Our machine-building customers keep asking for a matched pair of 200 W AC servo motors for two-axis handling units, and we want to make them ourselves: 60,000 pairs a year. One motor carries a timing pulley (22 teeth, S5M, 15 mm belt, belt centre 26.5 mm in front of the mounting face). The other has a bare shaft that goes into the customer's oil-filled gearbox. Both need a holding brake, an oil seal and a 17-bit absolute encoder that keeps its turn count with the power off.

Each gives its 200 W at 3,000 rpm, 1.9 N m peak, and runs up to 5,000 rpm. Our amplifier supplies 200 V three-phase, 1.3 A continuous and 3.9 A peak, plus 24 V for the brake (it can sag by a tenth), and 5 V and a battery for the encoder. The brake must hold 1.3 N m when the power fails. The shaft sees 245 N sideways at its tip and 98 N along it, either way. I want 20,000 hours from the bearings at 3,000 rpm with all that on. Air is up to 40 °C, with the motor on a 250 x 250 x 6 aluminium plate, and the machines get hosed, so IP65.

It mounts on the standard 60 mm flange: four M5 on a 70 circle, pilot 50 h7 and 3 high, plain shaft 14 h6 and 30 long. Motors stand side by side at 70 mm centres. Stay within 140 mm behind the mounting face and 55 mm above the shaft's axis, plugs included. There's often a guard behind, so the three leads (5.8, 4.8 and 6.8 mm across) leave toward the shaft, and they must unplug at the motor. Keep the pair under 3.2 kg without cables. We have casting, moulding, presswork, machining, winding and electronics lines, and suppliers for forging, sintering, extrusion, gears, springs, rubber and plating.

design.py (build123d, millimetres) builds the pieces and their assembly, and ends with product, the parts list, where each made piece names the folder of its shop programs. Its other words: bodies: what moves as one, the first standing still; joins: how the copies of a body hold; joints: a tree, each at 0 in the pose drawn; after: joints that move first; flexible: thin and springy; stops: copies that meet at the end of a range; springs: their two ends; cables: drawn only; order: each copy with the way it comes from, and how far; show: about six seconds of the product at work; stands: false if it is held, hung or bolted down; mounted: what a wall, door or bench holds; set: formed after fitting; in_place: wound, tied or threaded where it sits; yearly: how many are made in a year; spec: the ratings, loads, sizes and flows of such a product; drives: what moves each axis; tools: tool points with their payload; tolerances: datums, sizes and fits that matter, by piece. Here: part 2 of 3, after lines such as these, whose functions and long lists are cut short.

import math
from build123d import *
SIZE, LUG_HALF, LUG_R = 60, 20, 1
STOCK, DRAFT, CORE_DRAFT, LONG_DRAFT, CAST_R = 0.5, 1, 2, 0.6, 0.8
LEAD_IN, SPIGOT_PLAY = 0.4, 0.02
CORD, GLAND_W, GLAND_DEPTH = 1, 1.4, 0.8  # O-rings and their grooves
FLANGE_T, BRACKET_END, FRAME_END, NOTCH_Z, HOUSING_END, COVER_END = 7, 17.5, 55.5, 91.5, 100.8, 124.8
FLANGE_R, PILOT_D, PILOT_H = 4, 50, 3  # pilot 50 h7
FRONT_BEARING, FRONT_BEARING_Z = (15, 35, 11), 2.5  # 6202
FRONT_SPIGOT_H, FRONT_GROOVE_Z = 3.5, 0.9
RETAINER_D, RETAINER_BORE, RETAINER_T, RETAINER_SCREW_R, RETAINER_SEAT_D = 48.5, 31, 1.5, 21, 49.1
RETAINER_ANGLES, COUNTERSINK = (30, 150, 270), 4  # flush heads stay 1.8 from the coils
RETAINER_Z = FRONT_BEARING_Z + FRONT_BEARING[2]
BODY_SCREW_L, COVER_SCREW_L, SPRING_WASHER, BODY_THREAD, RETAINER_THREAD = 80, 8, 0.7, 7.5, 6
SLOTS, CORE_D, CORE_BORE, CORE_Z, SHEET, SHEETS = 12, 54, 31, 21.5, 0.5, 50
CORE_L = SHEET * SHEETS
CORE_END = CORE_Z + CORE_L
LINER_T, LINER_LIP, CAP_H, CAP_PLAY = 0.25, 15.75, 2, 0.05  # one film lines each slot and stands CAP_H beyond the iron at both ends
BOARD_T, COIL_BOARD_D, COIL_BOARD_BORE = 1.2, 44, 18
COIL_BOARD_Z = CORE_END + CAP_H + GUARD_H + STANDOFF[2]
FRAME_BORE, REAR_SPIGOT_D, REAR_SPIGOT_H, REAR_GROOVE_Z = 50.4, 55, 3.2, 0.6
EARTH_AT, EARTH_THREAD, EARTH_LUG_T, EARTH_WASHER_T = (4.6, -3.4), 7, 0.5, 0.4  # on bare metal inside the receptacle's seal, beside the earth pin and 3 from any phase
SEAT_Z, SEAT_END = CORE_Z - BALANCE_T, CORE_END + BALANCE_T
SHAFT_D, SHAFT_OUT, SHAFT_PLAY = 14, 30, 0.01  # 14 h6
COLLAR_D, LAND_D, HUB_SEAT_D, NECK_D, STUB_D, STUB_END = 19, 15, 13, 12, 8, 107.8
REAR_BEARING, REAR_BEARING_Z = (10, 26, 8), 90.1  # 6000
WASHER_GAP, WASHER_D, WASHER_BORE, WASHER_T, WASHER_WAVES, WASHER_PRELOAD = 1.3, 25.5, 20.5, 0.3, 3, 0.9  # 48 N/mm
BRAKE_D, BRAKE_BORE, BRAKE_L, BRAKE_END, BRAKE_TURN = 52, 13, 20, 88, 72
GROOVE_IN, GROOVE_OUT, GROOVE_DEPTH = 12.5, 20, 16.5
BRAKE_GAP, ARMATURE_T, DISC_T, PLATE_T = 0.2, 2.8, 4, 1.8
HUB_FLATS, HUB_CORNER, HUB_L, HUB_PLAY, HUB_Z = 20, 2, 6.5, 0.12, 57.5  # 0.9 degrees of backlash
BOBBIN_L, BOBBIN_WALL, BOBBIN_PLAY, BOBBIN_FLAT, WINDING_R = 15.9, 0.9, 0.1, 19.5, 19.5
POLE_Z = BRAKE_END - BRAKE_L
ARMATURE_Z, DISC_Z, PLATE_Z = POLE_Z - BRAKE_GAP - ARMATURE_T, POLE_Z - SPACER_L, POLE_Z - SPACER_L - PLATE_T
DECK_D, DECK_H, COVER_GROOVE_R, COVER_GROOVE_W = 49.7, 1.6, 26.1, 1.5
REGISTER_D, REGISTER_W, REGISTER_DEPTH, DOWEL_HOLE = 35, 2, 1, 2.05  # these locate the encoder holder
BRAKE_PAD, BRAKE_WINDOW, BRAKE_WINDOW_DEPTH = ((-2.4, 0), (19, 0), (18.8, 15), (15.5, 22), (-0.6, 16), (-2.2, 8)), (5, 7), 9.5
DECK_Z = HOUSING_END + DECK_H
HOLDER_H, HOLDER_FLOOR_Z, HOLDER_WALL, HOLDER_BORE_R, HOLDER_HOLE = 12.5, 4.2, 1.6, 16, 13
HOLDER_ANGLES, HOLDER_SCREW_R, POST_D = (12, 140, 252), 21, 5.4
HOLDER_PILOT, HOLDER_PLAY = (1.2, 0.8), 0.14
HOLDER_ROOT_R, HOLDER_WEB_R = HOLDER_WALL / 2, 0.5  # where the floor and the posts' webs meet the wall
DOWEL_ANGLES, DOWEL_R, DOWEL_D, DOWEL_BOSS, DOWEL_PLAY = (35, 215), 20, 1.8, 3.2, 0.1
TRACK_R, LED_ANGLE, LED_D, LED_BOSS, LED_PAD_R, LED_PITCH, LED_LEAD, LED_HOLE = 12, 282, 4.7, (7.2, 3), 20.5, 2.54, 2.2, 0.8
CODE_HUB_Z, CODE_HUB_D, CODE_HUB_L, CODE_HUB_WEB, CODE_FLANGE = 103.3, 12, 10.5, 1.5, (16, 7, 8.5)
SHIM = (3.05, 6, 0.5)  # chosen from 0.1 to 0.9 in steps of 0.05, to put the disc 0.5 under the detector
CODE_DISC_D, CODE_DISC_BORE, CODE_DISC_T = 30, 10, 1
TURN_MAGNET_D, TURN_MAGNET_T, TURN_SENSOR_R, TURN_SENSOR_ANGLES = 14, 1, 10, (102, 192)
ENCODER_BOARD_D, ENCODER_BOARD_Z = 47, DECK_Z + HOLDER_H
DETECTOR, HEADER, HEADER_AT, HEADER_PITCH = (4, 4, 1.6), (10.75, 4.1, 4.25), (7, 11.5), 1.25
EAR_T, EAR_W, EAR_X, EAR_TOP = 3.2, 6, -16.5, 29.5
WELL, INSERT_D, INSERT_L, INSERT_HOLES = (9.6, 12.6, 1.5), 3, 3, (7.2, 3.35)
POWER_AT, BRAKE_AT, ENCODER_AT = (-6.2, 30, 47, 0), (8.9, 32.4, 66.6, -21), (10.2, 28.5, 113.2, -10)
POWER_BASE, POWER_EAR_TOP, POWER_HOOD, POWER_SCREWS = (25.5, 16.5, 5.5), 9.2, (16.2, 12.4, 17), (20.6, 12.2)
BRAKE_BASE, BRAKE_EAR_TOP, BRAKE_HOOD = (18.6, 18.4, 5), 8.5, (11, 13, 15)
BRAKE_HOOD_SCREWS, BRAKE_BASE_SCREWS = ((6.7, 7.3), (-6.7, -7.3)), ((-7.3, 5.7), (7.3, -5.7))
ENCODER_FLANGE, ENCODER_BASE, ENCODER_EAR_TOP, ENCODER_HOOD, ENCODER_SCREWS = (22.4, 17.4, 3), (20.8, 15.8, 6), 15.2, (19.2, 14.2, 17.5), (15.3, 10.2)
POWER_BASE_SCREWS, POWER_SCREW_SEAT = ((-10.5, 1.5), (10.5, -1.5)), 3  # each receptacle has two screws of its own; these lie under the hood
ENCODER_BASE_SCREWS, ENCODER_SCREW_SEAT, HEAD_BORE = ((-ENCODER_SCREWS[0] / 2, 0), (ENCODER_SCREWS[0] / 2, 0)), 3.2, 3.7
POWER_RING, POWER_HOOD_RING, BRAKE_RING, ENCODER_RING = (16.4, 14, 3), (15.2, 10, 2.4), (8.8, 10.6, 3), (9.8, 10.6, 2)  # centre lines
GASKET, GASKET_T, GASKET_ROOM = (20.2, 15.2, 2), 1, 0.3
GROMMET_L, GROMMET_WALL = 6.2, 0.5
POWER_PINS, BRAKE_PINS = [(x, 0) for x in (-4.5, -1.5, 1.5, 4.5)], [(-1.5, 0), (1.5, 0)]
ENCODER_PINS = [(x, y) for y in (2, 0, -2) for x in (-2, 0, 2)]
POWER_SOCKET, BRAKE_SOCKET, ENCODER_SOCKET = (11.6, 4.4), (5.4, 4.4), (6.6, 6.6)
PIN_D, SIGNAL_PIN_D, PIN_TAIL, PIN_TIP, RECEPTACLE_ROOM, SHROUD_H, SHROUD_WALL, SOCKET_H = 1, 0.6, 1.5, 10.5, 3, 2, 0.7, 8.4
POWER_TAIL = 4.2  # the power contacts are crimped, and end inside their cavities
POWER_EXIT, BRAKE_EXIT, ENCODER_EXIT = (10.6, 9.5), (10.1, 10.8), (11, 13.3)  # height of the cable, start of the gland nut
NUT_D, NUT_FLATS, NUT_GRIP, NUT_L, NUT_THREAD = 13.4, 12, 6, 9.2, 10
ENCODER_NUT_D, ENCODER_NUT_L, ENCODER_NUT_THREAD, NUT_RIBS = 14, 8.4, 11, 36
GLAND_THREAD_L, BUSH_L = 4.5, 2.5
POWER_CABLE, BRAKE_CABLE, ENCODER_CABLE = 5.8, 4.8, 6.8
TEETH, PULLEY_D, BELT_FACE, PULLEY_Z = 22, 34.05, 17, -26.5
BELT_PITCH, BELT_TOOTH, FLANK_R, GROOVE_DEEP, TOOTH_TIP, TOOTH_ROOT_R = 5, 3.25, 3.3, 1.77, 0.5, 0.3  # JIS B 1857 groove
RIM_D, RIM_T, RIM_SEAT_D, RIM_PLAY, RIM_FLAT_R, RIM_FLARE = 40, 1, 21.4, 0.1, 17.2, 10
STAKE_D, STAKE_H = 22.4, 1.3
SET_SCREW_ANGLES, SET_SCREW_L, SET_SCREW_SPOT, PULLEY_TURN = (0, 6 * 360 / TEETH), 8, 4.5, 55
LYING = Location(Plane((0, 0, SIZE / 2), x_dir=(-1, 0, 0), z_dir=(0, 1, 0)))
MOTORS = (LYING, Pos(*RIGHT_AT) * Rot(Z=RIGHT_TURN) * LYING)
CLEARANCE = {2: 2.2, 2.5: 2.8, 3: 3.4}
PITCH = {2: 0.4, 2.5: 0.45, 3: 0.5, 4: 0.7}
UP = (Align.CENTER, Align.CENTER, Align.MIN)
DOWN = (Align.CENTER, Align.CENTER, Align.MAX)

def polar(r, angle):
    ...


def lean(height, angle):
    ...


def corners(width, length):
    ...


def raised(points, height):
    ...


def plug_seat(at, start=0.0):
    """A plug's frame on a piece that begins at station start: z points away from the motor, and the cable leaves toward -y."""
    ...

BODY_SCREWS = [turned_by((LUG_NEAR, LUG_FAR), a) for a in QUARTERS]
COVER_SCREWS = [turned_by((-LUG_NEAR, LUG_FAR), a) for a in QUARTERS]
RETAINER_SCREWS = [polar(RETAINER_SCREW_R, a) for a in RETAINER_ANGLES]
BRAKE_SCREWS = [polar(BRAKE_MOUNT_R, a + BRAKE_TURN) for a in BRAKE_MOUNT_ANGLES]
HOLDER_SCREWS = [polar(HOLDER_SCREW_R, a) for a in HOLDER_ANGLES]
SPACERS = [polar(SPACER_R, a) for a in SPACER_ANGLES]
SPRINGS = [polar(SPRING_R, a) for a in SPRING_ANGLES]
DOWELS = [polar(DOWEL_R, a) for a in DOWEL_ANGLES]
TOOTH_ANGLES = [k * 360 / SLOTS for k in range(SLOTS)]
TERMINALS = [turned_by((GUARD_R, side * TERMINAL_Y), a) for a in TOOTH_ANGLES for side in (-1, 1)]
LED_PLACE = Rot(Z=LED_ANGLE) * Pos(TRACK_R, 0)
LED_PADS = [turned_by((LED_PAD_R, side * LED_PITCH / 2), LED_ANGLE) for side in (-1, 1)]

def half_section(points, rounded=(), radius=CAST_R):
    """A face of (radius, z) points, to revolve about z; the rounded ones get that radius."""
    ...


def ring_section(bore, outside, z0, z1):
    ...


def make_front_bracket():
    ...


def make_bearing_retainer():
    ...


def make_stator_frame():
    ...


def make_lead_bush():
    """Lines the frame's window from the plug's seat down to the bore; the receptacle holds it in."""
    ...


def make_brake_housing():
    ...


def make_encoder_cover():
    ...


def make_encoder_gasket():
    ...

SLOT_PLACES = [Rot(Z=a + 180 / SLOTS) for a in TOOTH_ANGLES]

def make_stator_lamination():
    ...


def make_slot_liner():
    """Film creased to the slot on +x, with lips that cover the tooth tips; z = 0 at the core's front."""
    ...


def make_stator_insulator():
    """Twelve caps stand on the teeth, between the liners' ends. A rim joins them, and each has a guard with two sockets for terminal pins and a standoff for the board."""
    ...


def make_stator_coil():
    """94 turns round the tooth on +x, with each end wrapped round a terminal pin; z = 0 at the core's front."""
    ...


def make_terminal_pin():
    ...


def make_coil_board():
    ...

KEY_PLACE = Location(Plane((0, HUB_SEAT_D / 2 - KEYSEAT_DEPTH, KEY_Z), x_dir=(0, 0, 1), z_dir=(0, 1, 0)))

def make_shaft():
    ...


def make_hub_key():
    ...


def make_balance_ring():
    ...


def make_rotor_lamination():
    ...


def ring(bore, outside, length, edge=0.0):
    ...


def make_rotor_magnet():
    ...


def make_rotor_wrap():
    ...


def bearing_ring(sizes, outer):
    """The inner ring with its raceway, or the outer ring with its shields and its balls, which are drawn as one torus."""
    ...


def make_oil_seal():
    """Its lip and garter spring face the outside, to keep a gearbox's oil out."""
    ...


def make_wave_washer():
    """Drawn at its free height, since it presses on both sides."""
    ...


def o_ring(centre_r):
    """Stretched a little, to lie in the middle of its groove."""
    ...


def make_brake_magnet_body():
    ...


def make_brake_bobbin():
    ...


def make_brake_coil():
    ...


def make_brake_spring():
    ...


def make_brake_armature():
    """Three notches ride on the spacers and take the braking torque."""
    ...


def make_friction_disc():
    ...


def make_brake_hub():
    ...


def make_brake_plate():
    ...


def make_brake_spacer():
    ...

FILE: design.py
def peg():
    with BuildPart(mode=Mode.PRIVATE) as pin:
        Cylinder(DOWEL_D / 2, BOARD_T + 0.3, align=UP)
        chamfer(pin.edges().filter_by(GeomType.CIRCLE).sort_by(Axis.Z)[-1], 0.3)
    return pin.part


def holder_outline():
    with BuildSketch() as outline:
        Circle(HOLDER_BORE_R + HOLDER_WALL)
        for angles, r, d in ((HOLDER_ANGLES, HOLDER_SCREW_R, POST_D), (DOWEL_ANGLES, DOWEL_R, DOWEL_BOSS)):
            with Locations([Rot(Z=a) * Pos(r, 0) for a in angles]):
                Circle(d / 2)
                Rectangle(r - HOLDER_BORE_R, 2, align=(Align.MAX, Align.CENTER))
        fillet([v for v in outline.vertices() if abs(math.hypot(v.X, v.Y) - HOLDER_BORE_R - HOLDER_WALL) < 0.001], HOLDER_WEB_R)
    return outline.sketch


def make_encoder_holder():
    """A dust ring round the code disc, with the LED's retainer in its floor and three posts for the board. A pilot and a peg locate it on the deck, and two pegs locate the board."""
    floor, top = HOLDER_FLOOR_Z, HOLDER_FLOOR_Z + HOLDER_WALL
    pilot, (pilot_w, pilot_h) = (REGISTER_D - HOLDER_PLAY) / 2, HOLDER_PILOT
    with BuildPart() as holder:
        extrude(Plane.XY.offset(floor) * holder_outline(), amount=HOLDER_H - floor, taper=DRAFT)
        extrude(Plane.XY.offset(floor) * holder_outline(), amount=-floor, taper=DRAFT)
        room = [(0, 0), (HOLDER_BORE_R + lean(floor, DRAFT), 0), (HOLDER_BORE_R, floor), (HOLDER_HOLE / 2, floor), (HOLDER_HOLE / 2, top), (HOLDER_BORE_R, top),
                (HOLDER_BORE_R + lean(HOLDER_H - top, DRAFT), HOLDER_H), (0, HOLDER_H)]
        revolve(half_section(room, [room[2], room[5]], HOLDER_ROOT_R), Axis.Z, mode=Mode.SUBTRACT)
        revolve(half_section([(pilot - pilot_w, 0), (pilot - pilot_w, -pilot_h), (pilot - 0.3, -pilot_h), (pilot, 0.3 - pilot_h), (pilot, 0)]), Axis.Z)
        with Locations(*[Pos(*p, HOLDER_H) for p in DOWELS], Pos(*DOWELS[0]) * Rot(X=180)):
            add(peg())
        with BuildSketch(Plane.XY.offset(floor)):
            with Locations(LED_PLACE):
                Circle(LED_BOSS[0] / 2)
                Rectangle(HOLDER_BORE_R + 0.3 - TRACK_R, LED_BOSS[0] - 1, align=(Align.MIN, Align.CENTER))
        extrude(amount=LED_BOSS[1])
        with Locations(LED_PLACE * Pos(Z=floor)):
            Cylinder(LED_D / 2 + 0.05, LED_BOSS[1], align=UP, mode=Mode.SUBTRACT)
        with Locations(Rot(Z=LED_ANGLE) * Pos(HOLDER_BORE_R + 1, 0)):
            Box(5, 5, 6, mode=Mode.SUBTRACT)
        with Locations(HOLDER_SCREWS):
            Cylinder(CLEARANCE[2] / 2, HOLDER_H, align=UP, mode=Mode.SUBTRACT)
    return holder.part


def make_encoder_led():
    with BuildPart() as led:
        Cylinder(LED_D / 2, 5.1, align=UP)
        fillet(led.edges().filter_by(GeomType.CIRCLE).sort_by(Axis.Z)[-1], 1.3)
        Cylinder(LED_D / 2 + 0.4, 1, align=UP)
        with GridLocations(1, LED_PITCH, 1, 2):
            Box(0.5, 0.5, LED_LEAD, align=DOWN)
    return led.part


CODE_HUB_OUTSIDE = [(CODE_HUB_D / 2 - 0.3, 0), (CODE_HUB_D / 2, 0.3), (CODE_HUB_D / 2, CODE_FLANGE[1]), (CODE_FLANGE[0] / 2, CODE_FLANGE[1]), (CODE_FLANGE[0] / 2, CODE_FLANGE[2]),
                    (CODE_DISC_BORE / 2 - 0.05, CODE_FLANGE[2]), (CODE_DISC_BORE / 2 - 0.05, CODE_HUB_L - 0.3), (CODE_DISC_BORE / 2 - 0.35, CODE_HUB_L)]
CODE_HUB_SEAT, CODE_HUB_HEAD = STUB_END + SHIM[2] - CODE_HUB_Z, 6


def make_encoder_hub():
    head = CODE_HUB_SEAT + CODE_HUB_WEB
    with BuildPart() as hub:
        revolve(half_section([*CODE_HUB_OUTSIDE, (CODE_HUB_HEAD / 2, CODE_HUB_L), (CODE_HUB_HEAD / 2, head), (CLEARANCE[3] / 2, head), (CLEARANCE[3] / 2, CODE_HUB_SEAT),
                              (STUB_D / 2, CODE_HUB_SEAT), (STUB_D / 2, 0.3), (STUB_D / 2 + 0.3, 0)]), Axis.Z)
    return hub.part


def make_code_disc():
    return ring(CODE_DISC_BORE, CODE_DISC_D, CODE_DISC_T)


def make_turn_magnet():
    return ring(CODE_DISC_BORE, TURN_MAGNET_D, TURN_MAGNET_T)


def make_encoder_board():
    with BuildPart() as board:
        with BuildSketch():
            Circle(ENCODER_BOARD_D / 2)
            with Locations(HOLDER_SCREWS):
                Circle(CLEARANCE[2] / 2, mode=Mode.SUBTRACT)
            with Locations(LED_PADS):
                Circle(LED_HOLE / 2, mode=Mode.SUBTRACT)
            with Locations(DOWELS):
                Circle((DOWEL_D + DOWEL_PLAY) / 2, mode=Mode.SUBTRACT)
        extrude(amount=BOARD_T)
    return board.part


def make_photodetector():
    with BuildPart() as chip:
        Box(*DETECTOR, align=DOWN)
    return chip.part


def make_board_header():
    """Six poles, open toward +y; the slot on top keys the plug."""
    with BuildPart() as header:
        Box(*HEADER, align=UP)
        with Locations((0, 0.6, 0.6)):
            Box(HEADER[0] - 2, HEADER[1], 3, align=UP, mode=Mode.SUBTRACT)
            Box(3, HEADER[1], HEADER[2], align=UP, mode=Mode.SUBTRACT)
    return header.part


def make_board_plug():
    with BuildPart() as plug:
        with Locations((0, 1.4, 0.6)):
            Box(HEADER[0] - 2, HEADER[1] + 1.6, 3, align=UP)
            Box(2.8, HEADER[1] + 1.6, HEADER[2] - 0.6, align=UP)
    return plug.part


def pulley_outline():
    """Each flank is an arc about the opposite corner of the belt's tooth, on the pitch line."""
    pitch_r, root_r = TEETH * BELT_PITCH / (2 * math.pi), PULLEY_D / 2 - GROOVE_DEEP
    with BuildSketch() as groove:
        for side, mode in ((1, Mode.ADD), (-1, Mode.INTERSECT)):
            with Locations((pitch_r, side * BELT_TOOTH / 2)):
                Circle(FLANK_R, mode=mode)
        Circle(root_r, mode=Mode.SUBTRACT)
    with BuildSketch() as outline:
        Circle(PULLEY_D / 2)
        with PolarLocations(0, TEETH):
            add(groove.sketch, mode=Mode.SUBTRACT)
        for r, radius in ((PULLEY_D / 2, TOOTH_TIP), (root_r, TOOTH_ROOT_R)):
            fillet([v for v in outline.vertices() if abs(math.hypot(v.X, v.Y) - r) < 0.001], radius)
    return outline.sketch


def pulley_with(head_d, head_h):
    """Both ends of the hub carry a flange and end in a head of that size."""
    seat = BELT_FACE / 2 + RIM_T
    end, bore = seat + head_h, SHAFT_D / 2
    half = [(RIM_SEAT_D / 2, seat), (head_d / 2, seat), (head_d / 2, end)] if head_d > RIM_SEAT_D else [(head_d / 2, end)]
    with BuildPart() as pulley:
        extrude(pulley_outline(), amount=BELT_FACE / 2, both=True)
        revolve(half_section([(0, -end), *[(r, -z) for r, z in reversed(half)], *half, (0, end)]), Axis.Z)
        revolve(half_section([(0, -end), (bore + LEAD_IN, -end), (bore, LEAD_IN - end), (bore, end), (0, end)]), Axis.Z, mode=Mode.SUBTRACT)
        with Locations([Rot(Z=a) * Rot(Y=90) for a in SET_SCREW_ANGLES]):
            Cylinder(2, PULLEY_D / 2, align=UP, mode=Mode.SUBTRACT)
            with Locations((0, 0, bore + SET_SCREW_L)):
                Cylinder(SET_SCREW_SPOT / 2, PULLEY_D / 2, align=UP, mode=Mode.SUBTRACT)
    return pulley.part


def make_timing_pulley():
    return pulley_with(STAKE_D, STAKE_H)


def make_pulley_flange():
    bore, run = (RIM_SEAT_D + RIM_PLAY) / 2, RIM_D / 2 - RIM_FLAT_R
    rise = lean(run, RIM_FLARE)
    with BuildPart() as flange:
        revolve(half_section([(bore, 0), (RIM_FLAT_R, 0), (RIM_D / 2, rise), (RIM_D / 2, rise + RIM_T), (RIM_FLAT_R, RIM_T), (bore, RIM_T)]), Axis.Z)
    return flange.part


def ring_groove(centre_line):
    width, length, radius = centre_line
    with BuildSketch() as groove:
        RectangleRounded(width + GLAND_W, length + GLAND_W, radius + GLAND_W / 2)
        RectangleRounded(width - GLAND_W, length - GLAND_W, radius - GLAND_W / 2, mode=Mode.SUBTRACT)
    return groove.sketch


def plug_ring(centre_line):
    """An O-ring as it lies in an oblong groove."""
    with BuildSketch() as line:
        RectangleRounded(*centre_line)
    with BuildPart() as seal:
        with BuildSketch(Plane.XZ):
            with Locations((centre_line[0] / 2, 0)):
                Circle(CORD / 2)
        sweep(path=line.sketch.wire())
    return seal.part


def keyed(sizes, more=0.0):
    """A socket's outline, with one corner cut off so that it enters one way only."""
    with BuildSketch() as outline:
        Rectangle(sizes[0] + 2 * more, sizes[1] + 2 * more)
        chamfer(outline.vertices().group_by(Axis.Y)[-1].sort_by(Axis.X)[-1], 0.9 + more / 2)
    return outline.sketch


def lead_room(centre_line):
    return centre_line[0] - 2.4, centre_line[1] - 2.4, 1.8


def receptacle(steps, radius, room, seal_seat, hood_ring, socket, pins, pin_d, hood_screws, base_screws, head_seat):
    """A stepped base with a room for the leads and a seal's seat below, and a keyed shroud and an O-ring groove above.
    Two screws of its own hold it to the motor, and the plug's screws end in its threads."""
    top = steps[-1][2]
    with BuildPart() as base:
        for width, length, height in steps:
            with BuildSketch():
                RectangleRounded(width, length, radius)
            extrude(amount=height)
        extrude(Plane.XY.offset(top) * keyed(socket, SHROUD_WALL), amount=SHROUD_H)
        extrude(Plane.XY.offset(top) * keyed(socket, 0.05), amount=SHROUD_H, mode=Mode.SUBTRACT)
        with BuildSketch():
            RectangleRounded(*lead_room(room))
        extrude(amount=RECEPTACLE_ROOM, mode=Mode.SUBTRACT)
        extrude(seal_seat, amount=GLAND_DEPTH, mode=Mode.SUBTRACT)
        extrude(Plane.XY.offset(top) * ring_groove(hood_ring), amount=-GLAND_DEPTH, mode=Mode.SUBTRACT)
        for places, d in ((pins, pin_d), (hood_screws, 2), (base_screws, CLEARANCE[2])):
            with Locations(*places):
                Cylinder(d / 2, top, align=UP, mode=Mode.SUBTRACT)
        if head_seat < top:
            with Locations(raised(base_screws, head_seat)):
                Cylinder(HEAD_BORE / 2, top - head_seat, align=UP, mode=Mode.SUBTRACT)
    return base.part


def make_power_receptacle():
    return receptacle([POWER_BASE], 2, POWER_RING, ring_groove(POWER_RING), POWER_HOOD_RING, POWER_SOCKET, POWER_PINS, PIN_D, corners(*POWER_SCREWS), POWER_BASE_SCREWS, POWER_SCREW_SEAT)


def make_brake_receptacle():
    return receptacle([BRAKE_BASE], 3, BRAKE_RING, ring_groove(BRAKE_RING), BRAKE_RING, BRAKE_SOCKET, BRAKE_PINS, PIN_D, BRAKE_HOOD_SCREWS, BRAKE_BASE_SCREWS, BRAKE_BASE[2])


def make_encoder_receptacle():
    with BuildSketch() as seat:
        RectangleRounded(*GASKET)
        offset(amount=GASKET_ROOM)
    return receptacle([ENCODER_FLANGE, ENCODER_BASE], 3, ENCODER_RING, seat.sketch, ENCODER_RING, ENCODER_SOCKET, ENCODER_PINS, SIGNAL_PIN_D,
                      corners(*ENCODER_SCREWS), ENCODER_BASE_SCREWS, ENCODER_SCREW_SEAT)


def contact_pin(d, tail):
    with BuildPart() as pin:
        Cylinder(d / 2, PIN_TIP - tail, align=UP)
    return pin.part


def socket_insert(sizes, pins, pin_d, base):
    with BuildPart() as insert:
        extrude(Plane.XY.offset(base) * keyed(sizes), amount=SOCKET_H)
        with Locations([(*p, base) for p in pins]):
            Cylinder(pin_d / 2, PIN_TIP + 0.5 - base, align=UP, mode=Mode.SUBTRACT)
    return insert.part


def gland_axis(exit_at, distance=0.0):
    """z runs out along the cable from that far in front of the gland nut's start."""
    return Pos(0, -exit_at[1] - distance, exit_at[0]) * Rot(X=90)


def hood_from(shell, base, socket, exit_at, neck, thread, cable, screws):
    """Adds the gland's neck and thread to a shell, and hollows it for the socket insert, the cable and the screws."""
    with BuildPart() as hood:
        add(shell)
        with Locations(gland_axis(exit_at)):
            Cylinder(neck / 2, exit_at[1] - socket[1] / 2, align=DOWN)
            Cylinder(thread / 2, GLAND_THREAD_L, align=UP)
        with Locations(gland_axis(exit_at, GLAND_THREAD_L)):
            Cylinder(cable / 2 + 0.2, exit_at[1] + GLAND_THREAD_L, align=DOWN, mode=Mode.SUBTRACT)
        extrude(Plane.XY.offset(base) * keyed(socket, SHROUD_WALL + 0.1), amount=SHROUD_H + 0.1, mode=Mode.SUBTRACT)
        extrude(Plane.XY.offset(base) * keyed(socket), amount=SOCKET_H, mode=Mode.SUBTRACT)
        with Locations(screws):
            Cylinder(CLEARANCE[2] / 2, SIZE, mode=Mode.SUBTRACT)
    return hood.part


def sloped_block(sizes, base):
    """A hood's crown, whose back falls away."""
    width, length, top = sizes
    with BuildPart(mode=Mode.PRIVATE) as crown:
        with BuildSketch(Plane.YZ):
            Polygon((-length / 2, base), (length / 2 - 1, base), (length / 2 - 1, top - 2.4), (length / 2 - 4.8, top), (-length / 2, top), align=None)
        extrude(amount=width / 2, both=True)
        fillet([e for e in crown.edges() if e.center().Z > base + 0.1], 0.9)
    return crown.part


def make_power_hood():
    base = POWER_BASE[2]
    with BuildPart() as shell:
        with BuildSketch(Plane.XY.offset(base)):
            RectangleRounded(POWER_BASE[0] - 0.6, POWER_BASE[1] - 0.4, 2)
        extrude(amount=POWER_EAR_TOP - base)
        add(sloped_block(POWER_HOOD, base))
    return hood_from(shell.part, base, POWER_SOCKET, POWER_EXIT, 8.6, NUT_THREAD, POWER_CABLE, corners(*POWER_SCREWS))


def make_brake_hood():
    base = BRAKE_BASE[2]
    with BuildPart() as shell:
        with BuildSketch(Plane.XY.offset(base)):
            RectangleRounded(BRAKE_HOOD[0], BRAKE_HOOD[1] + 1, 1.5)
            with Locations([(0.9 * x, 0.9 * y) for x, y in BRAKE_HOOD_SCREWS]):
                RectangleRounded(5.8, 5.2, 2)
        extrude(amount=BRAKE_EAR_TOP - base)
        add(sloped_block((BRAKE_HOOD[0] - 0.6, *BRAKE_HOOD[1:]), base))
    return hood_from(shell.part, base, BRAKE_SOCKET, BRAKE_EXIT, 8.6, NUT_THREAD, BRAKE_CABLE, BRAKE_HOOD_SCREWS)


def make_encoder_hood():
    base = ENCODER_BASE[2]
    with BuildPart() as shell:
        with BuildSketch(Plane.XY.offset(base)):
            RectangleRounded(*ENCODER_HOOD[:2], 2)
        extrude(amount=ENCODER_HOOD[2] - base)
        fillet(shell.edges().group_by(Axis.Z)[-1], 0.8)
        with BuildSketch(Plane.XY.offset(ENCODER_EAR_TOP)):
            with Locations(corners(ENCODER_SCREWS[0] + 2, ENCODER_SCREWS[1] + 2)):
                RectangleRounded(6, 6, 2)
        extrude(amount=ENCODER_HOOD[2], mode=Mode.SUBTRACT)
        with Locations(gland_axis(ENCODER_EXIT, -4.2)):
            Cylinder(6.2, 2.4, align=UP)
    return hood_from(shell.part, base, ENCODER_SOCKET, ENCODER_EXIT, 9.8, ENCODER_NUT_THREAD, ENCODER_CABLE, corners(*ENCODER_SCREWS))


def nut_bore(thread, length, cable):
    inside = GLAND_THREAD_L + BUSH_L
    return half_section([(0, 0), (thread / 2, 0), (thread / 2, inside), (cable / 2 + 0.2, inside), (cable / 2 + 0.2, length), (0, length)])


def make_gland_nut():
    with BuildPart() as nut:
        with BuildSketch():
            Circle(NUT_D / 2)
            RegularPolygon(NUT_FLATS / 2, 6, major_radius=False, mode=Mode.INTERSECT)
        extrude(amount=NUT_GRIP)
        Cylinder(NUT_FLATS / 2 - 0.2, NUT_L, align=UP)
        fillet(nut.edges().filter_by(GeomType.CIRCLE).sort_by(Axis.Z)[-1], 1)
        revolve(nut_bore(NUT_THREAD, NUT_L, POWER_CABLE), Axis.Z, mode=Mode.SUBTRACT)
    return nut.part


def make_ribbed_nut():
    with BuildPart() as nut:
        with BuildSketch():
            Circle(ENCODER_NUT_D / 2)
            with PolarLocations(ENCODER_NUT_D / 2, NUT_RIBS):
                Rectangle(0.5, 0.5, rotation=45, mode=Mode.SUBTRACT)
        extrude(amount=NUT_GRIP)
        Cylinder(ENCODER_NUT_D / 2 - 0.5, ENCODER_NUT_L, align=UP)
        fillet(nut.edges().filter_by(GeomType.CIRCLE).sort_by(Axis.Z)[-1], 0.8)
        revolve(nut_bore(ENCODER_NUT_THREAD, ENCODER_NUT_L, ENCODER_CABLE), Axis.Z, mode=Mode.SUBTRACT)
    return nut.part


def make_earth_lug():
    with BuildPart() as lug:
        with BuildSketch():
            Circle(2)
            Rectangle(4.4, 1.8, align=(Align.MAX, Align.CENTER))
            Circle(CLEARANCE[2] / 2, mode=Mode.SUBTRACT)
        extrude(amount=EARTH_LUG_T)
        with Locations(Pos(-3.4, 0, 0.9) * Rot(Y=90)):
            Cylinder(0.8, 2)
    return lug.part


def make_earth_washer():
    with BuildPart() as washer:
        with BuildSketch():
            Circle(2.25)
            Circle(CLEARANCE[2] / 2, mode=Mode.SUBTRACT)
            with PolarLocations(2.25, 9):
                Rectangle(1, 0.4, mode=Mode.SUBTRACT)
        extrude(amount=EARTH_WASHER_T)
    return washer.part


def make_lead_grommet():
    width, length = BRAKE_WINDOW
    with BuildPart() as grommet:
        for more, height, mode in ((0.8, GROMMET_WALL, Mode.ADD), (0, -GROMMET_L, Mode.ADD), (-2 * GROMMET_WALL, GROMMET_L, Mode.SUBTRACT)):
            with BuildSketch():
                SlotOverall(length + more, width + more, rotation=90)
            extrude(amount=height, both=mode == Mode.SUBTRACT, mode=mode)
    return grommet.part


def screw(d, length, head_d, head_h, drive):
    """A pan or button head with a cross or a hexagon socket; a head as high as its thread is wide is a cap head."""
    with BuildPart() as piece:
        Cylinder(head_d / 2, head_h, align=UP)
        fillet(piece.edges().filter_by(GeomType.CIRCLE).sort_by(Axis.Z)[-1], 0.25 if head_h >= d else 0.55 * head_h)
        revolve(half_section([(0, 0), (d / 2, 0), (d / 2, 0.12 * d - length), (0.38 * d, -length), (0, -length)]), Axis.Z)
        with BuildSketch(Plane.XY.offset(head_h)):
            if drive:
                RegularPolygon(drive / 2, 6, major_radius=False)
            else:
                Rectangle(0.6 * head_d, 0.14 * head_d)
                Rectangle(0.14 * head_d, 0.6 * head_d)
        extrude(amount=-0.6 * head_h, mode=Mode.SUBTRACT)
    return piece.part


def sems_screw(d, length, head_d, head_h):
    """A pan head screw with a captive spring washer, which bears at z = 0."""
    with BuildPart() as piece:
        with Locations((0, 0, SPRING_WASHER)):
            add(screw(d, length, head_d, head_h, 0))
        Cylinder(head_d / 2 - 0.15, SPRING_WASHER, align=UP)
    return piece.part


def small_screw(length):
    return screw(2, length, 3.5, 1.3, 0)


def make_retainer_screw():
    """M2 x 6 with a countersunk head, whose top is at z = 0."""
    with BuildPart() as piece:
        revolve(half_section([(0, 0), (COUNTERSINK / 2, 0), (1, 1 - COUNTERSINK / 2), (1, -5.8), (0.8, -6), (0, -6)]), Axis.Z)
        with BuildSketch():
            Rectangle(2, 0.5)
            Rectangle(0.5, 2)
        extrude(amount=-0.7, mode=Mode.SUBTRACT)
    return piece.part


def make_set_screw():
    with BuildPart() as piece:
        revolve(half_section([(0, 0), (2, 0), (2, 0.5 - SET_SCREW_L), (1.5, -SET_SCREW_L), (0, -SET_SCREW_L)]), Axis.Z)
        with BuildSketch():
            RegularPolygon(1, 6, major_radius=False)
        extrude(amount=-3, mode=Mode.SUBTRACT)
    return piece.part


def make_threaded_insert():
    with BuildPart() as insert:
        revolve(ring_section(2, INSERT_D, -INSERT_L, 0), Axis.Z)
    return insert.part


# Inline connectors of the mini Mate-N-Lok kind, with the leads entering at x = 0
INLINE_PITCH, INLINE_BODY, INLINE_TOWER = 4.14, 14, 9.6
BOOT = ((0, 10.5, 9.5), (7, 11, 10), (16, 16.6, 14.6), (27, 16.6, 14.6))  # x, width, height


def inline_connector(across, high, boot=None):
    width, height = across * INLINE_PITCH + 1.4, high * INLINE_PITCH + 1.4
    start = boot[-1][0] + 4 - INLINE_BODY if boot else 0
    with BuildPart() as plug:
        with Locations((start + INLINE_BODY / 2, 0, 0)):
            Box(INLINE_BODY, width, height)
        if boot:
            for x, boot_width, boot_height in boot:
                with BuildSketch(Plane.YZ.offset(x)):
                    RectangleRounded(boot_width, boot_height, 1.2)
            loft(ruled=True)
        with BuildSketch(Plane.YZ.offset(start + INLINE_BODY)):
            with GridLocations(INLINE_PITCH, INLINE_PITCH, across, high):
                RectangleRounded(3.6, 3.6, 0.6)
                Circle(1.1, mode=Mode.SUBTRACT)
        extrude(amount=INLINE_TOWER)
        with BuildSketch(Plane.XY):
            x, y = start + INLINE_BODY, width / 2
            Polygon((x - 3, y - 0.5), (x - 1, y - 0.5), (x - 1, y + 1.4), (x + 5, y + 1.4), (x + 5, y + 0.4), (x + 7.5, y + 1.6), (x + 7.5, y + 2.8), (x - 3, y + 2.8), align=None)
        extrude(amount=1.8, both=True)
    return plug.part


# Cable ties: the cables that each goes round (across, height, radius), the strap's width, and its head (across, height, size)
TIE_T = 1.1
REAR_TIE = ([(52, 80, 3.7), (59.2, 72, 3.6), (66.4, 88, 3.2), (58.2, 92, 4.2)], 4.6, (44.8, 81, 6.4))
FRONT_TIE = ([(56.5, 70.4, 2.9), (72.5, 64.2, 2.4), (84.3, 70.4, 2.9), (62.3, 95, 3.4)], 4.6, (65.2, 100.2, 7))
SMALL_TIE = ([(-1.5, 53.4, 3.1), (3.9, 55.2, 2.6), (0, 60, 3.6)], 2.5, (-5.6, 60, 5))


def cable_tie(bundle, width, head):
    def loop(more):
        with BuildSketch(Plane.XZ) as inside:
            with BuildLine():
                for k, (x, z, r) in enumerate(bundle):
                    ends = []
                    for (ax, az, ar), (bx, bz, br) in ((bundle[k - 1], bundle[k]), (bundle[k], bundle[(k + 1) % len(bundle)])):
                        ends.append(math.degrees(math.atan2(bz - az, bx - ax) - math.acos((ar - br) / math.dist((ax, az), (bx, bz)))))
                    arc = CenterArc((x, z), r + more, ends[0], (ends[1] - ends[0]) % 360)
                    Line(arc @ 1, Vector(bx, bz) + Vector(polar(br + more, ends[1])))
            make_face()
        return inside.sketch

    with BuildPart() as tie:
        with Locations((head[0], 0, head[1])):
            Box(head[2], head[2] + 0.6, head[2] - 0.8)
        fillet(tie.edges(), 1)
        extrude(loop(TIE_T), amount=width / 2, both=True)
        extrude(loop(0), amount=head[2], both=True, mode=Mode.SUBTRACT)
    return tie.part


def at(station, *more):
    """The places of a piece in both motors: at that station, and then at each of the given places on it."""
    return [motor * Pos(Z=station) * (p if isinstance(p, Location) else Pos(*p)) for motor in MOTORS for p in more or [(0, 0)]]


def on_plug(seat, *more):
    return [motor * plug_seat(seat) * (p if isinstance(p, Location) else Pos(*p)) for motor in MOTORS for p in more or [(0, 0)]]


def aimed(start, toward):
    """A frame at start whose x runs toward the other point, with z as near upright as it can be."""
    x = (Vector(toward) - Vector(start)).normalized()
    return Location(Plane(start, x_dir=x, z_dir=x.cross(Vector(0, 0, 1).cross(x))))


BRAKE_FRAME = Rot(Z=BRAKE_TURN)
PULLEY_PLACE = LYING * Pos(Z=PULLEY_Z) * Rot(Z=PULLEY_TURN) * Rot(X=180) * Rot(Z=-SET_SCREW_ANGLES[1])
SET_SCREW_PLACES = [PULLEY_PLACE * Rot(Z=a) * Rot(Y=90) * Pos(Z=(SHAFT_D - SHAFT_PLAY) / 2 + SET_SCREW_L) for a in SET_SCREW_ANGLES]
LED_Z = DECK_Z + HOLDER_FLOOR_Z - 1
BOARD_TOP = ENCODER_BOARD_Z + BOARD_T
RING_SINK = GLAND_DEPTH / 2
ENCODER_INLINE = aimed((29.4, 157, 54), (-7, 143.2, 47))
POWER_INLINE = aimed((76, 152.4, 38.5), (93, 140, 31))
BRAKE_INLINE = aimed((29.4, 179.4, 48), (21, 192, 45))
REAR_TIE_PLACE, FRONT_TIE_PLACE, SMALL_TIE_PLACE = Pos(0, 87), Pos(70, 27.4) * Rot(Z=7) * Pos(-70, 0), Pos(48.6, 162.6) * Rot(Z=106)

if __name__ == "__main__":
    bracket, frame, housing, cover = make_front_bracket(), make_stator_frame(), make_brake_housing(), make_encoder_cover()
    stator_sheet, rotor_sheet, insulator, coil = make_stator_lamination(), make_rotor_lamination(), make_stator_insulator(), make_stator_coil()
    flange, set_screw, gland_nut = make_pulley_flange(), make_set_screw(), make_gland_nut()
    stack = [(0, 0, k * SHEET) for k in range(SHEETS)]

    def copies(piece, places):
        return [place * piece for place in places]

    assembly = Compound(children=[
        *copies(bracket, at(0)),  # Front bracket
        *copies(frame, at(BRACKET_END)),  # Stator frame
        *copies(housing, at(FRAME_END)),  # Brake housing
        *copies(cover, at(HOUSING_END)),  # Encoder cover
        *copies(sems_screw(3, BODY_SCREW_L, 5.5, 2), at(NOTCH_Z, *BODY_SCREWS)),  # Body screw
        *copies(sems_screw(2.5, COVER_SCREW_L, 4.8, 2), at(HOUSING_END + EAR_T, *COVER_SCREWS)),  # Cover screw
        *copies(o_ring((CORE_D - GLAND_DEPTH) / 2), at(BRACKET_END + FRONT_GROOVE_Z + GLAND_W / 2)),  # Front O-ring
        *copies(o_ring((REAR_SPIGOT_D - GLAND_DEPTH) / 2), at(FRAME_END + REAR_GROOVE_Z + GLAND_W / 2)),  # Rear O-ring
        *copies(o_ring(COVER_GROOVE_R), at(HOUSING_END - GLAND_DEPTH / 2)),  # Cover O-ring
        *copies(make_oil_seal(), at(-PILOT_H)),  # Oil seal
        *copies(bearing_ring(FRONT_BEARING, True), at(FRONT_BEARING_Z)),  # Front bearing outer ring
        *copies(bearing_ring(FRONT_BEARING, False), at(FRONT_BEARING_Z)),  # Front bearing inner ring
        *copies(bearing_ring(REAR_BEARING, True), at(REAR_BEARING_Z)),  # Rear bearing outer ring
        *copies(bearing_ring(REAR_BEARING, False), at(REAR_BEARING_Z)),  # Rear bearing inner ring
        *copies(make_bearing_retainer(), at(RETAINER_Z)),  # Bearing retainer

        *copies(make_retainer_screw(), at(RETAINER_Z + RETAINER_T, *RETAINER_SCREWS)),  # Retainer screw
        *copies(make_wave_washer(), at(REAR_BEARING_Z + REAR_BEARING[2] - WASHER_PRELOAD / 2)),  # Wave washer
        *copies(stator_sheet, at(CORE_Z, *stack)),  # Stator lamination
        *copies(make_slot_liner(), at(CORE_Z, *SLOT_PLACES)),  # Slot liner
        *copies(insulator, at(CORE_Z, Rot(X=180), (0, 0, CORE_L))),  # Stator insulator
        *copies(coil, at(CORE_Z, *[Rot(Z=a) for a in TOOTH_ANGLES])),  # Stator coil
        *copies(make_terminal_pin(), at(CORE_END + CAP_H, *TERMINALS)),  # Terminal pin
        *copies(make_coil_board(), at(COIL_BOARD_Z)),  # Coil board
        *copies(make_shaft(), at(0)),  # Shaft
        *copies(rotor_sheet, at(CORE_Z, *stack)),  # Rotor lamination
        *copies(make_rotor_magnet(), at(CORE_Z)),  # Rotor magnet
        *copies(make_rotor_wrap(), at(CORE_Z)),  # Rotor wrap
        *copies(make_balance_ring(), at(SEAT_Z, (0, 0, 0), (0, 0, CORE_END - SEAT_Z))),  # Balance ring
        *copies(make_hub_key(), at(0, KEY_PLACE)),  # Hub key
        *copies(make_brake_hub(), at(HUB_Z)),  # Brake hub
        *copies(make_friction_disc(), at(DISC_Z)),  # Friction disc
        *copies(make_brake_magnet_body(), at(POLE_Z, BRAKE_FRAME)),  # Brake magnet body
        *copies(make_brake_bobbin(), at(POLE_Z + GROOVE_DEPTH - BOBBIN_L)),  # Brake bobbin
        *copies(make_brake_coil(), at(POLE_Z + GROOVE_DEPTH - BOBBIN_L)),  # Brake coil
        *copies(make_brake_spring(), at(POLE_Z - BRAKE_GAP, *[BRAKE_FRAME * Pos(*p) for p in SPRINGS])),  # Brake spring
        *copies(make_brake_armature(), at(ARMATURE_Z, BRAKE_FRAME)),  # Brake armature
        *copies(make_brake_spacer(), at(DISC_Z, *[BRAKE_FRAME * Pos(*p) for p in SPACERS])),  # Brake spacer
        *copies(make_brake_plate(), at(PLATE_Z, BRAKE_FRAME)),  # Brake plate
        *copies(small_screw(14), at(PLATE_Z, *[BRAKE_FRAME * Pos(*p) * Rot(X=180) for p in SPACERS])),  # Brake plate screw
        *copies(screw(2.5, 20, 4.5, 2.5, 2), at(DECK_Z, *BRAKE_SCREWS)),  # Brake mounting screw
        *copies(make_encoder_holder(), at(DECK_Z)),  # Encoder holder
        *copies(make_encoder_led(), at(LED_Z, LED_PLACE)),  # Encoder LED
        *copies(make_encoder_hub(), at(CODE_HUB_Z)),  # Encoder hub
        *copies(make_code_disc(), at(CODE_HUB_Z + CODE_FLANGE[2])),  # Code disc
        *copies(make_turn_magnet(), at(CODE_HUB_Z + CODE_FLANGE[2] + CODE_DISC_T)),  # Turn counter magnet
        *copies(ring(*SHIM), at(STUB_END)),  # Encoder shim
        *copies(screw(3, 8, 5.5, 3, 2.5), at(CODE_HUB_Z + CODE_HUB_SEAT + CODE_HUB_WEB)),  # Hub screw
        *copies(make_encoder_board(), at(ENCODER_BOARD_Z)),  # Encoder board
        *copies(make_photodetector(), at(ENCODER_BOARD_Z, LED_PLACE)),  # Photodetector
        *copies(make_board_header(), at(BOARD_TOP, HEADER_AT)),  # Board header
        *copies(make_board_plug(), at(BOARD_TOP, HEADER_AT)),  # Board plug
        *copies(small_screw(18), at(BOARD_TOP, *HOLDER_SCREWS)),  # Board screw
        *copies(make_threaded_insert(), on_plug(ENCODER_AT, *ENCODER_BASE_SCREWS)),  # Threaded insert
        *copies(make_lead_bush(), on_plug(POWER_AT)),  # Lead bush
        *copies(make_earth_lug(), on_plug(POWER_AT, EARTH_AT)),  # Earth lug
        *copies(make_earth_washer(), on_plug(POWER_AT, (*EARTH_AT, EARTH_LUG_T))),  # Earth lock washer
        *copies(small_screw(4), on_plug(POWER_AT, (*EARTH_AT, EARTH_LUG_T + EARTH_WASHER_T))),  # Earth screw
        *copies(make_power_receptacle(), on_plug(POWER_AT)),  # Power receptacle
        *copies(contact_pin(PIN_D, POWER_TAIL), on_plug(POWER_AT, *raised(POWER_PINS, POWER_TAIL))),  # Power pin
        *copies(small_screw(6), on_plug(POWER_AT, *raised(POWER_BASE_SCREWS, POWER_SCREW_SEAT))),  # Power receptacle screw
        *copies(plug_ring(POWER_RING), on_plug(POWER_AT, (0, 0, RING_SINK))),  # Power O-ring
        *copies(plug_ring(POWER_HOOD_RING), on_plug(POWER_AT, (0, 0, POWER_BASE[2] - RING_SINK))),  # Power hood O-ring
        *copies(make_power_hood(), on_plug(POWER_AT)),  # Power plug hood
        *copies(socket_insert(POWER_SOCKET, POWER_PINS, PIN_D, POWER_BASE[2]), on_plug(POWER_AT)),  # Power plug socket
        *copies(ring(POWER_CABLE, NUT_THREAD, BUSH_L), on_plug(POWER_AT, gland_axis(POWER_EXIT, GLAND_THREAD_L))),  # Power gland bush
        *copies(gland_nut, on_plug(POWER_AT, gland_axis(POWER_EXIT))),  # Power gland nut
        *copies(small_screw(8), on_plug(POWER_AT, *raised(corners(*POWER_SCREWS), POWER_EAR_TOP))),  # Power plug screw
        *copies(make_lead_grommet(), on_plug(BRAKE_AT)),  # Lead grommet
        *copies(make_brake_receptacle(), on_plug(BRAKE_AT)),  # Brake receptacle
        *copies(contact_pin(PIN_D, PIN_TAIL), on_plug(BRAKE_AT, *raised(BRAKE_PINS, PIN_TAIL))),  # Brake pin
        *copies(plug_ring(BRAKE_RING), on_plug(BRAKE_AT, (0, 0, RING_SINK), (0, 0, BRAKE_BASE[2] - RING_SINK))),  # Brake O-ring
        *copies(make_brake_hood(), on_plug(BRAKE_AT)),  # Brake plug hood
        *copies(socket_insert(BRAKE_SOCKET, BRAKE_PINS, PIN_D, BRAKE_BASE[2]), on_plug(BRAKE_AT)),  # Brake plug socket
        *copies(ring(BRAKE_CABLE, NUT_THREAD, BUSH_L), on_plug(BRAKE_AT, gland_axis(BRAKE_EXIT, GLAND_THREAD_L))),  # Brake gland bush
        *copies(gland_nut, on_plug(BRAKE_AT, gland_axis(BRAKE_EXIT))),  # Brake gland nut
        *copies(small_screw(8), on_plug(BRAKE_AT, *raised(BRAKE_BASE_SCREWS, BRAKE_BASE[2]), *raised(BRAKE_HOOD_SCREWS, BRAKE_EAR_TOP))),  # Brake plug screw
        *copies(make_encoder_receptacle(), on_plug(ENCODER_AT)),  # Encoder receptacle
        *copies(contact_pin(SIGNAL_PIN_D, PIN_TAIL), on_plug(ENCODER_AT, *raised(ENCODER_PINS, PIN_TAIL))),  # Encoder pin
        *copies(small_screw(6), on_plug(ENCODER_AT, *raised(ENCODER_BASE_SCREWS, ENCODER_SCREW_SEAT))),  # Encoder receptacle screw
        *copies(make_encoder_gasket(), on_plug(ENCODER_AT)),  # Encoder gasket
        *copies(plug_ring(ENCODER_RING), on_plug(ENCODER_AT, (0, 0, ENCODER_BASE[2] - RING_SINK))),  # Encoder O-ring
        *copies(make_encoder_hood(), on_plug(ENCODER_AT)),  # Encoder plug hood
        *copies(socket_insert(ENCODER_SOCKET, ENCODER_PINS, SIGNAL_PIN_D, ENCODER_BASE[2]), on_plug(ENCODER_AT)),  # Encoder plug socket
        *copies(ring(ENCODER_CABLE, ENCODER_NUT_THREAD, BUSH_L), on_plug(ENCODER_AT, gland_axis(ENCODER_EXIT, GLAND_THREAD_L))),  # Encoder gland bush
        *copies(make_ribbed_nut(), on_plug(ENCODER_AT, gland_axis(ENCODER_EXIT))),  # Encoder gland nut
        *copies(small_screw(14), on_plug(ENCODER_AT, *raised(corners(*ENCODER_SCREWS), ENCODER_EAR_TOP))),  # Encoder plug screw
        PULLEY_PLACE * make_timing_pulley(),  # Timing pulley-1
        *copies(flange, [PULLEY_PLACE * Rot(X=a) * Pos(Z=BELT_FACE / 2) for a in (0, 180)]),  # Pulley flange
        *copies(set_screw, SET_SCREW_PLACES),  # Set screw
        ENCODER_INLINE * inline_connector(3, 3, BOOT),  # Encoder lead connector-1
        POWER_INLINE * inline_connector(2, 2),  # Power lead connector-1
        BRAKE_INLINE * inline_connector(2, 1),  # Brake lead connector-1
        REAR_TIE_PLACE * cable_tie(*REAR_TIE),  # Rear cable tie-1
        FRONT_TIE_PLACE * cable_tie(*FRONT_TIE),  # Front cable tie-1
        SMALL_TIE_PLACE * cable_tie(*SMALL_TIE),  # Small cable tie-1
    ])

SIDES = ("left", "right")
SHAFT_SPEED = 5000 * 6  # degrees a second


def spot(place, *point):
    return [round(v, 2) for v in (place * Pos(*point)).position]


def heading(place, *vector):
    return [round(v, 4) for v in (place * Pos(*vector)).position - place.position]


def of(side, piece, count=1):
    """The copies of a piece in the left (0) or the right (1) motor."""
    return [f"{piece}-{side * count + k + 1}" for k in range(count)]


def made(material, finish, name):
    return {name: {"folder": name.lower().replace(" ", "_"), "material": material, "finish": finish}}


def thread(male, d, start, end, pitch=None):
    return {"male": male, "d": d, "pitch": pitch or PITCH[d], "from": list(start), "to": list(end)}


def pan_head(d, length, washer=0, locked=True):
    kind = "B1188 pan head screw with captive spring washer" if washer else "B1111 cross recessed pan head screw"
    return {"bought": f"JIS {kind} M{d} x {length}{', thread lock' * locked}", "material": "steel", "finish": "nickel",
            "threads": [thread(True, d, (0, 0, min(0, 25 - length)), (0, 0, washer - length))]}


def connector(kind, receptacle_name, plug_name, exit_at, gland, screws, height):
    """The pieces of one bought receptacle and of the plug that fits it."""
    plastic = {"material": "PBT-GF30 V0", "finish": "#262626 plastic"}
    neck = thread(True, gland, spot(gland_axis(exit_at), 0, 0, 0), spot(gland_axis(exit_at), 0, 0, GLAND_THREAD_L), 0.75)
    return {f"{kind} receptacle": {"bought": receptacle_name, **plastic, "threads": [thread(False, 2, (*p, height), (*p, 0)) for p in screws]},
            f"{kind} pin": {"bought": receptacle_name, "material": "brass", "finish": "gold"},
            f"{kind} plug hood": {"bought": plug_name, **plastic, "threads": [neck]},
            f"{kind} plug socket": {"bought": plug_name, **plastic},
            f"{kind} gland bush": {"bought": plug_name, "material": "rubber NBR", "finish": "black rubber"},
            f"{kind} gland nut": {"bought": plug_name, **plastic, "threads": [thread(False, gland, (0, 0, 0), (0, 0, GLAND_THREAD_L + BUSH_L), 0.75)]}}


def plug_seal(centre_line):
    width, length, radius = centre_line
    bore = (2 * (width + length - 4 * radius) + 2 * math.pi * radius) / math.pi - CORD
    return {"bought": f"NBR connector seal ring {bore:.0f} x {CORD}", "material": "rubber NBR", "finish": "black rubber"}


def turning(side):
    # The friction disc also floats along its hub, by as much as the brake's gap
    names = [("Shaft", 1), ("Rotor lamination", SHEETS), ("Rotor magnet", 1), ("Rotor wrap", 1), ("Front bearing inner ring", 1), ("Rear bearing inner ring", 1),
             ("Balance ring", 2), ("Hub key", 1), ("Brake hub", 1), ("Friction disc", 1), ("Encoder shim", 1), ("Encoder hub", 1), ("Code disc", 1), ("Turn counter magnet", 1), ("Hub screw", 1)]
    return [copy for name, count in names for copy in of(side, name, count)]


def joins(side):
    def one(piece):
        return of(side, piece)[0]

    stator, rotor = of(side, "Stator lamination", SHEETS), of(side, "Rotor lamination", SHEETS)
    coils, insulators, terminals = of(side, "Stator coil", SLOTS), of(side, "Stator insulator", 2), of(side, "Terminal pin", len(TERMINALS))
    return [*[[a, b, "glue"] for stack in (stator, rotor) for a, b in zip(stack, stack[1:])],  # self-bonding varnish, baked under pressure
            *[[sheet, one("Stator frame"), "press"] for sheet in stator],  # shrunk in against a shoulder, with a film of retaining compound
            *[[sheet, one("Shaft"), "press"] for sheet in (*rotor, *of(side, "Balance ring", 2))],  # on a knurl
            *[[coil, insulator, "linked"] for coil in coils for insulator in insulators],  # wound on, and then dipped in varnish with the core
            *[[liner, coil, "glue"] for liner, coil in zip(of(side, "Slot liner", SLOTS), coils)],  # by that varnish
            *[[pin, other, how] for k, pin in enumerate(terminals) for other, how in ((insulators[1], "press"), (coils[k // 2], "solder"), (one("Coil board"), "solder"))],
            *[[balance, sheet, "glue"] for balance, sheet in zip(of(side, "Balance ring", 2), (rotor[0], rotor[-1]))],  # with the magnet's epoxy
            # Toughened one-part epoxy, cured at 120 C together with the wrap, so that the warm core never stretches the ring; a sleeve holds the ring true to the journals meanwhile
            *[[one("Rotor magnet"), under, "glue"] for under in (*rotor[1:-1], one("Rotor wrap"))],
            *[[one(piece), one("Shaft"), "press"] for piece in ("Front bearing inner ring", "Rear bearing inner ring", "Brake hub")],
            *[[insert, one("Encoder cover"), "press"] for insert in of(side, "Threaded insert", 2)],  # knurled, and melted in with a hot tip
            [one("Oil seal"), one("Front bracket"), "press"], [one("Lead grommet"), one("Brake housing"), "press"], [one("Lead bush"), one("Stator frame"), "press"],
            [one("Brake coil"), one("Brake bobbin"), "linked"], [one("Brake bobbin"), one("Brake magnet body"), "glue"],  # potted in epoxy
            [one("Code disc"), one("Encoder hub"), "glue"], [one("Turn counter magnet"), one("Encoder hub"), "glue"], [one("Encoder LED"), one("Encoder holder"), "glue"],
            [one("Photodetector"), one("Encoder board"), "solder"], [one("Board header"), one("Encoder board"), "solder"],
            [one("Board plug"), one("Board header"), "press"]]  # pushed in until its own latch catches


def steps(side):
    """One motor, from its shaft to its plugs."""
    motor = MOTORS[side]
    rear, front, top = heading(motor, 0, 0, 1), heading(motor, 0, 0, -1), heading(motor, 0, 1, 0)

    def put(piece, way=None, travel=20, count=1):
        names = of(side, piece, count) if isinstance(piece, str) else piece
        return {"put": names, "from": way, "travel": travel} if way else {"put": names}

    def group(name, way, travel, *inside):
        name = f"{SIDES[side]} {name}"
        return [{"group": name, "steps": list(inside)}, put([f"@{name}"], way, travel)]

    def socket(kind, pins, seal, screws):
        return [put([seal], top), put(of(side, f"{kind} receptacle") + of(side, f"{kind} pin", len(pins)), top), put(screws, top)]

    def plug(kind, seal, screws):
        unit = [copy for part in ("plug hood", "plug socket", "gland bush", "gland nut") for copy in of(side, f"{kind} {part}")]
        return [put([seal], top), put(unit, top, 25), put(screws, top, 25)]

    stator, rotor, insulators = of(side, "Stator lamination", SHEETS), of(side, "Rotor lamination", SHEETS), of(side, "Stator insulator", 2)
    rings, brake_seals, brake_screws = of(side, "Balance ring", 2), of(side, "Brake O-ring", 2), of(side, "Brake plug screw", 4)
    return [
        # The motor is built up round its shaft, whose end stands on the anvil for every pressing, so that no force passes through a bearing's balls.
        # The core is baked into one pack and pressed on in one stroke; the finished rotor is magnetised, and balanced to G2.5 at its two rings
        put("Shaft"), put(rings[:1], rear, 90), *group("rotor core", rear, 90, put(rotor[:1]), *[put([sheet], rear, 5) for sheet in rotor[1:]]),
        put("Rotor magnet", rear, 90), put(rings[1:], rear, 90), {"put": of(side, "Rotor wrap"), "in_place": "wound"}, put("Hub key", top, 10),
        put(of(side, "Front bearing inner ring") + of(side, "Front bearing outer ring"), front, 50),
        # The seal is pressed into the bare bracket, and a cone held on the shaft's tip opens its greased lip as the bracket slides on toward the bearing
        *group("sealed bracket", front, 55, put("Front bracket"), put("Oil seal", front, 10)),
        put("Bearing retainer", rear, 100), put("Retainer screw", rear, 100, 3), put("Front O-ring", rear, 100),
        *group("framed stator", rear, 100, put("Stator frame"),
               *group("stator", front, 45, put(stator[:1]), *[put([sheet], rear, 5) for sheet in stator[1:]], put("Slot liner", rear, 35, SLOTS), put(insulators[:1], front),
                      *group("terminal ring", rear, 20, put(insulators[1:]), put("Terminal pin", rear, 10, len(TERMINALS))),
                      {"put": of(side, "Stator coil", SLOTS), "in_place": "wound"}, put("Coil board", rear)),
               put("Rear O-ring", rear), put("Lead bush", top),
               # All four leads are crimped with the receptacle laid aside; their slack is then drawn in through the window, from the open end
               put("Earth lug", top), put("Earth lock washer", top), put("Earth screw", top),
               *socket("Power", POWER_PINS, *of(side, "Power O-ring"), of(side, "Power receptacle screw", 2))),
        # The shaft's tip stands on the anvil, with the flange clear of it, while the hub and then the rear bearing are pressed on
        put("Brake hub", rear, 55),
        # The housing is filled mouth up, with the brake's leads threaded out through the window first. It goes on with the brake released by 24 V
        # and the shaft turning slowly, so that the free disc finds the hub, while a sleeve through the deck presses the bearing's inner ring home
        *group("rear end", rear, 60, put("Brake housing"), put("Wave washer", front, 50), put(of(side, "Rear bearing inner ring") + of(side, "Rear bearing outer ring"), front, 50),
               *group("brake", front, 45, put("Brake magnet body"),
                      *group("brake winding", front, 20, put("Brake bobbin"), {"put": of(side, "Brake coil"), "in_place": "wound"}),
                      put("Brake spring", front, 20, 6), put("Brake spacer", front, 20, 3), put("Brake armature", front), put("Friction disc", front), put("Brake plate", front),
                      put("Brake plate screw", front, 20, 3)),
               put("Brake mounting screw", rear, 25, 3), put("Lead grommet", top), *socket("Brake", BRAKE_PINS, brake_seals[0], brake_screws[:2])),
        put("Body screw", rear, 85, 4),
        *group("holder", rear, 20, put("Encoder holder"), put("Encoder LED", front, 15)),
        # The shim is chosen from the stub's measured depth under the holder's posts. The disc's track is centred within 0.005 under a camera, on the turning shaft, before its glue is cured
        *group("code hub", rear, 20, put("Encoder hub"), put("Encoder shim", front, 10)), put("Hub screw", rear), put("Code disc", rear), put("Turn counter magnet", rear),
        # With the rotor locked by direct current, the board stores the disc's angle to the poles, and then its error against a master encoder
        *group("board", rear, 20, put("Encoder board"), put("Photodetector", front), put("Board header", rear)), put("Board screw", rear, 25, 3), put("Board plug", top),
        put("Cover O-ring", rear, 30),
        *group("cover", rear, 30, put("Encoder cover"), put("Threaded insert", top, 10, 2), *socket("Encoder", ENCODER_PINS, *of(side, "Encoder gasket"), of(side, "Encoder receptacle screw", 2))),
        put("Cover screw", rear, 30, 4),
        *plug("Power", *of(side, "Power hood O-ring"), of(side, "Power plug screw", 4)), *plug("Brake", brake_seals[1], brake_screws[2:]),
        *plug("Encoder", *of(side, "Encoder O-ring"), of(side, "Encoder plug screw", 4))]


def cable(d, finish, points, first=None, last=None):
    """A smooth run through the points; first and last are the directions at its ends."""
    points = [Vector(*p) for p in points]
    runs = [(b - a).normalized() for a, b in zip(points, points[1:])]
    ways = [Vector(*first) if first else runs[0], *[a + b for a, b in zip(runs, runs[1:])], Vector(*last) if last else runs[-1]]
    return {"d": d, "finish": finish, "through": [["housings", [round(v, 2) for v in p], [round(v, 3) for v in w.normalized()]] for p, w in zip(points, ways)]}


def lead(side, seat, socket, exit_at, nut, d, points):
    """A jacketed lead from a plug's socket insert, straight through its gland, and on through the points."""
    place = MOTORS[side] * plug_seat(seat)
    run = cable(d, "#2b2b2b rubber", [spot(place, 0, -socket[1] / 2, exit_at[0]), spot(place, 0, -exit_at[1] - nut, exit_at[0]), *points])
    run["through"][1][2] = run["through"][0][2]
    return run


def sleeve(run, first, last):
    """A grey marker sleeve over part of a lead."""
    return {"d": run["d"] + 0.8, "finish": "#a9aba8 plastic", "through": run["through"][first:last + 1]}


# The inner leads' loops. Phases and earth: radius, angle and station behind the coil board. Brake: across and along the magnet body's channel
PHASE_LOOPS = (((23.4, 112, 54.6), (23.4, 135, 55), (23, 155, 55.4), (20.4, 162, 55.8), (18.2, 153, 56), (19.4, 142, 56)),
               ((23.6, 104, 55.6), (23.6, 120, 56.4), (22.6, 138, 56.8), (19.6, 143, 57), (17.6, 131, 56.8), (19.2, 113, 56.2)),
               ((23.4, 93, 54.6), (23.4, 75, 55), (23, 55, 55.4), (20.4, 48, 55.8), (18.2, 57, 56), (19.4, 68, 56)))
EARTH_LOOP = ((24, 86, 55.6), (23.8, 66, 56.6), (22.4, 42, 57), (18.8, 38, 57), (16, 54, 56.6), (15.6, 85, 56.2), (15.8, 108, 55.6), (18.6, 122, 55), (22, 122, 54.2))
BRAKE_LOOP = ((2.2, 3.4), (2.4, 12), (0, 15.4), (-2.4, 12), (-2, 8))
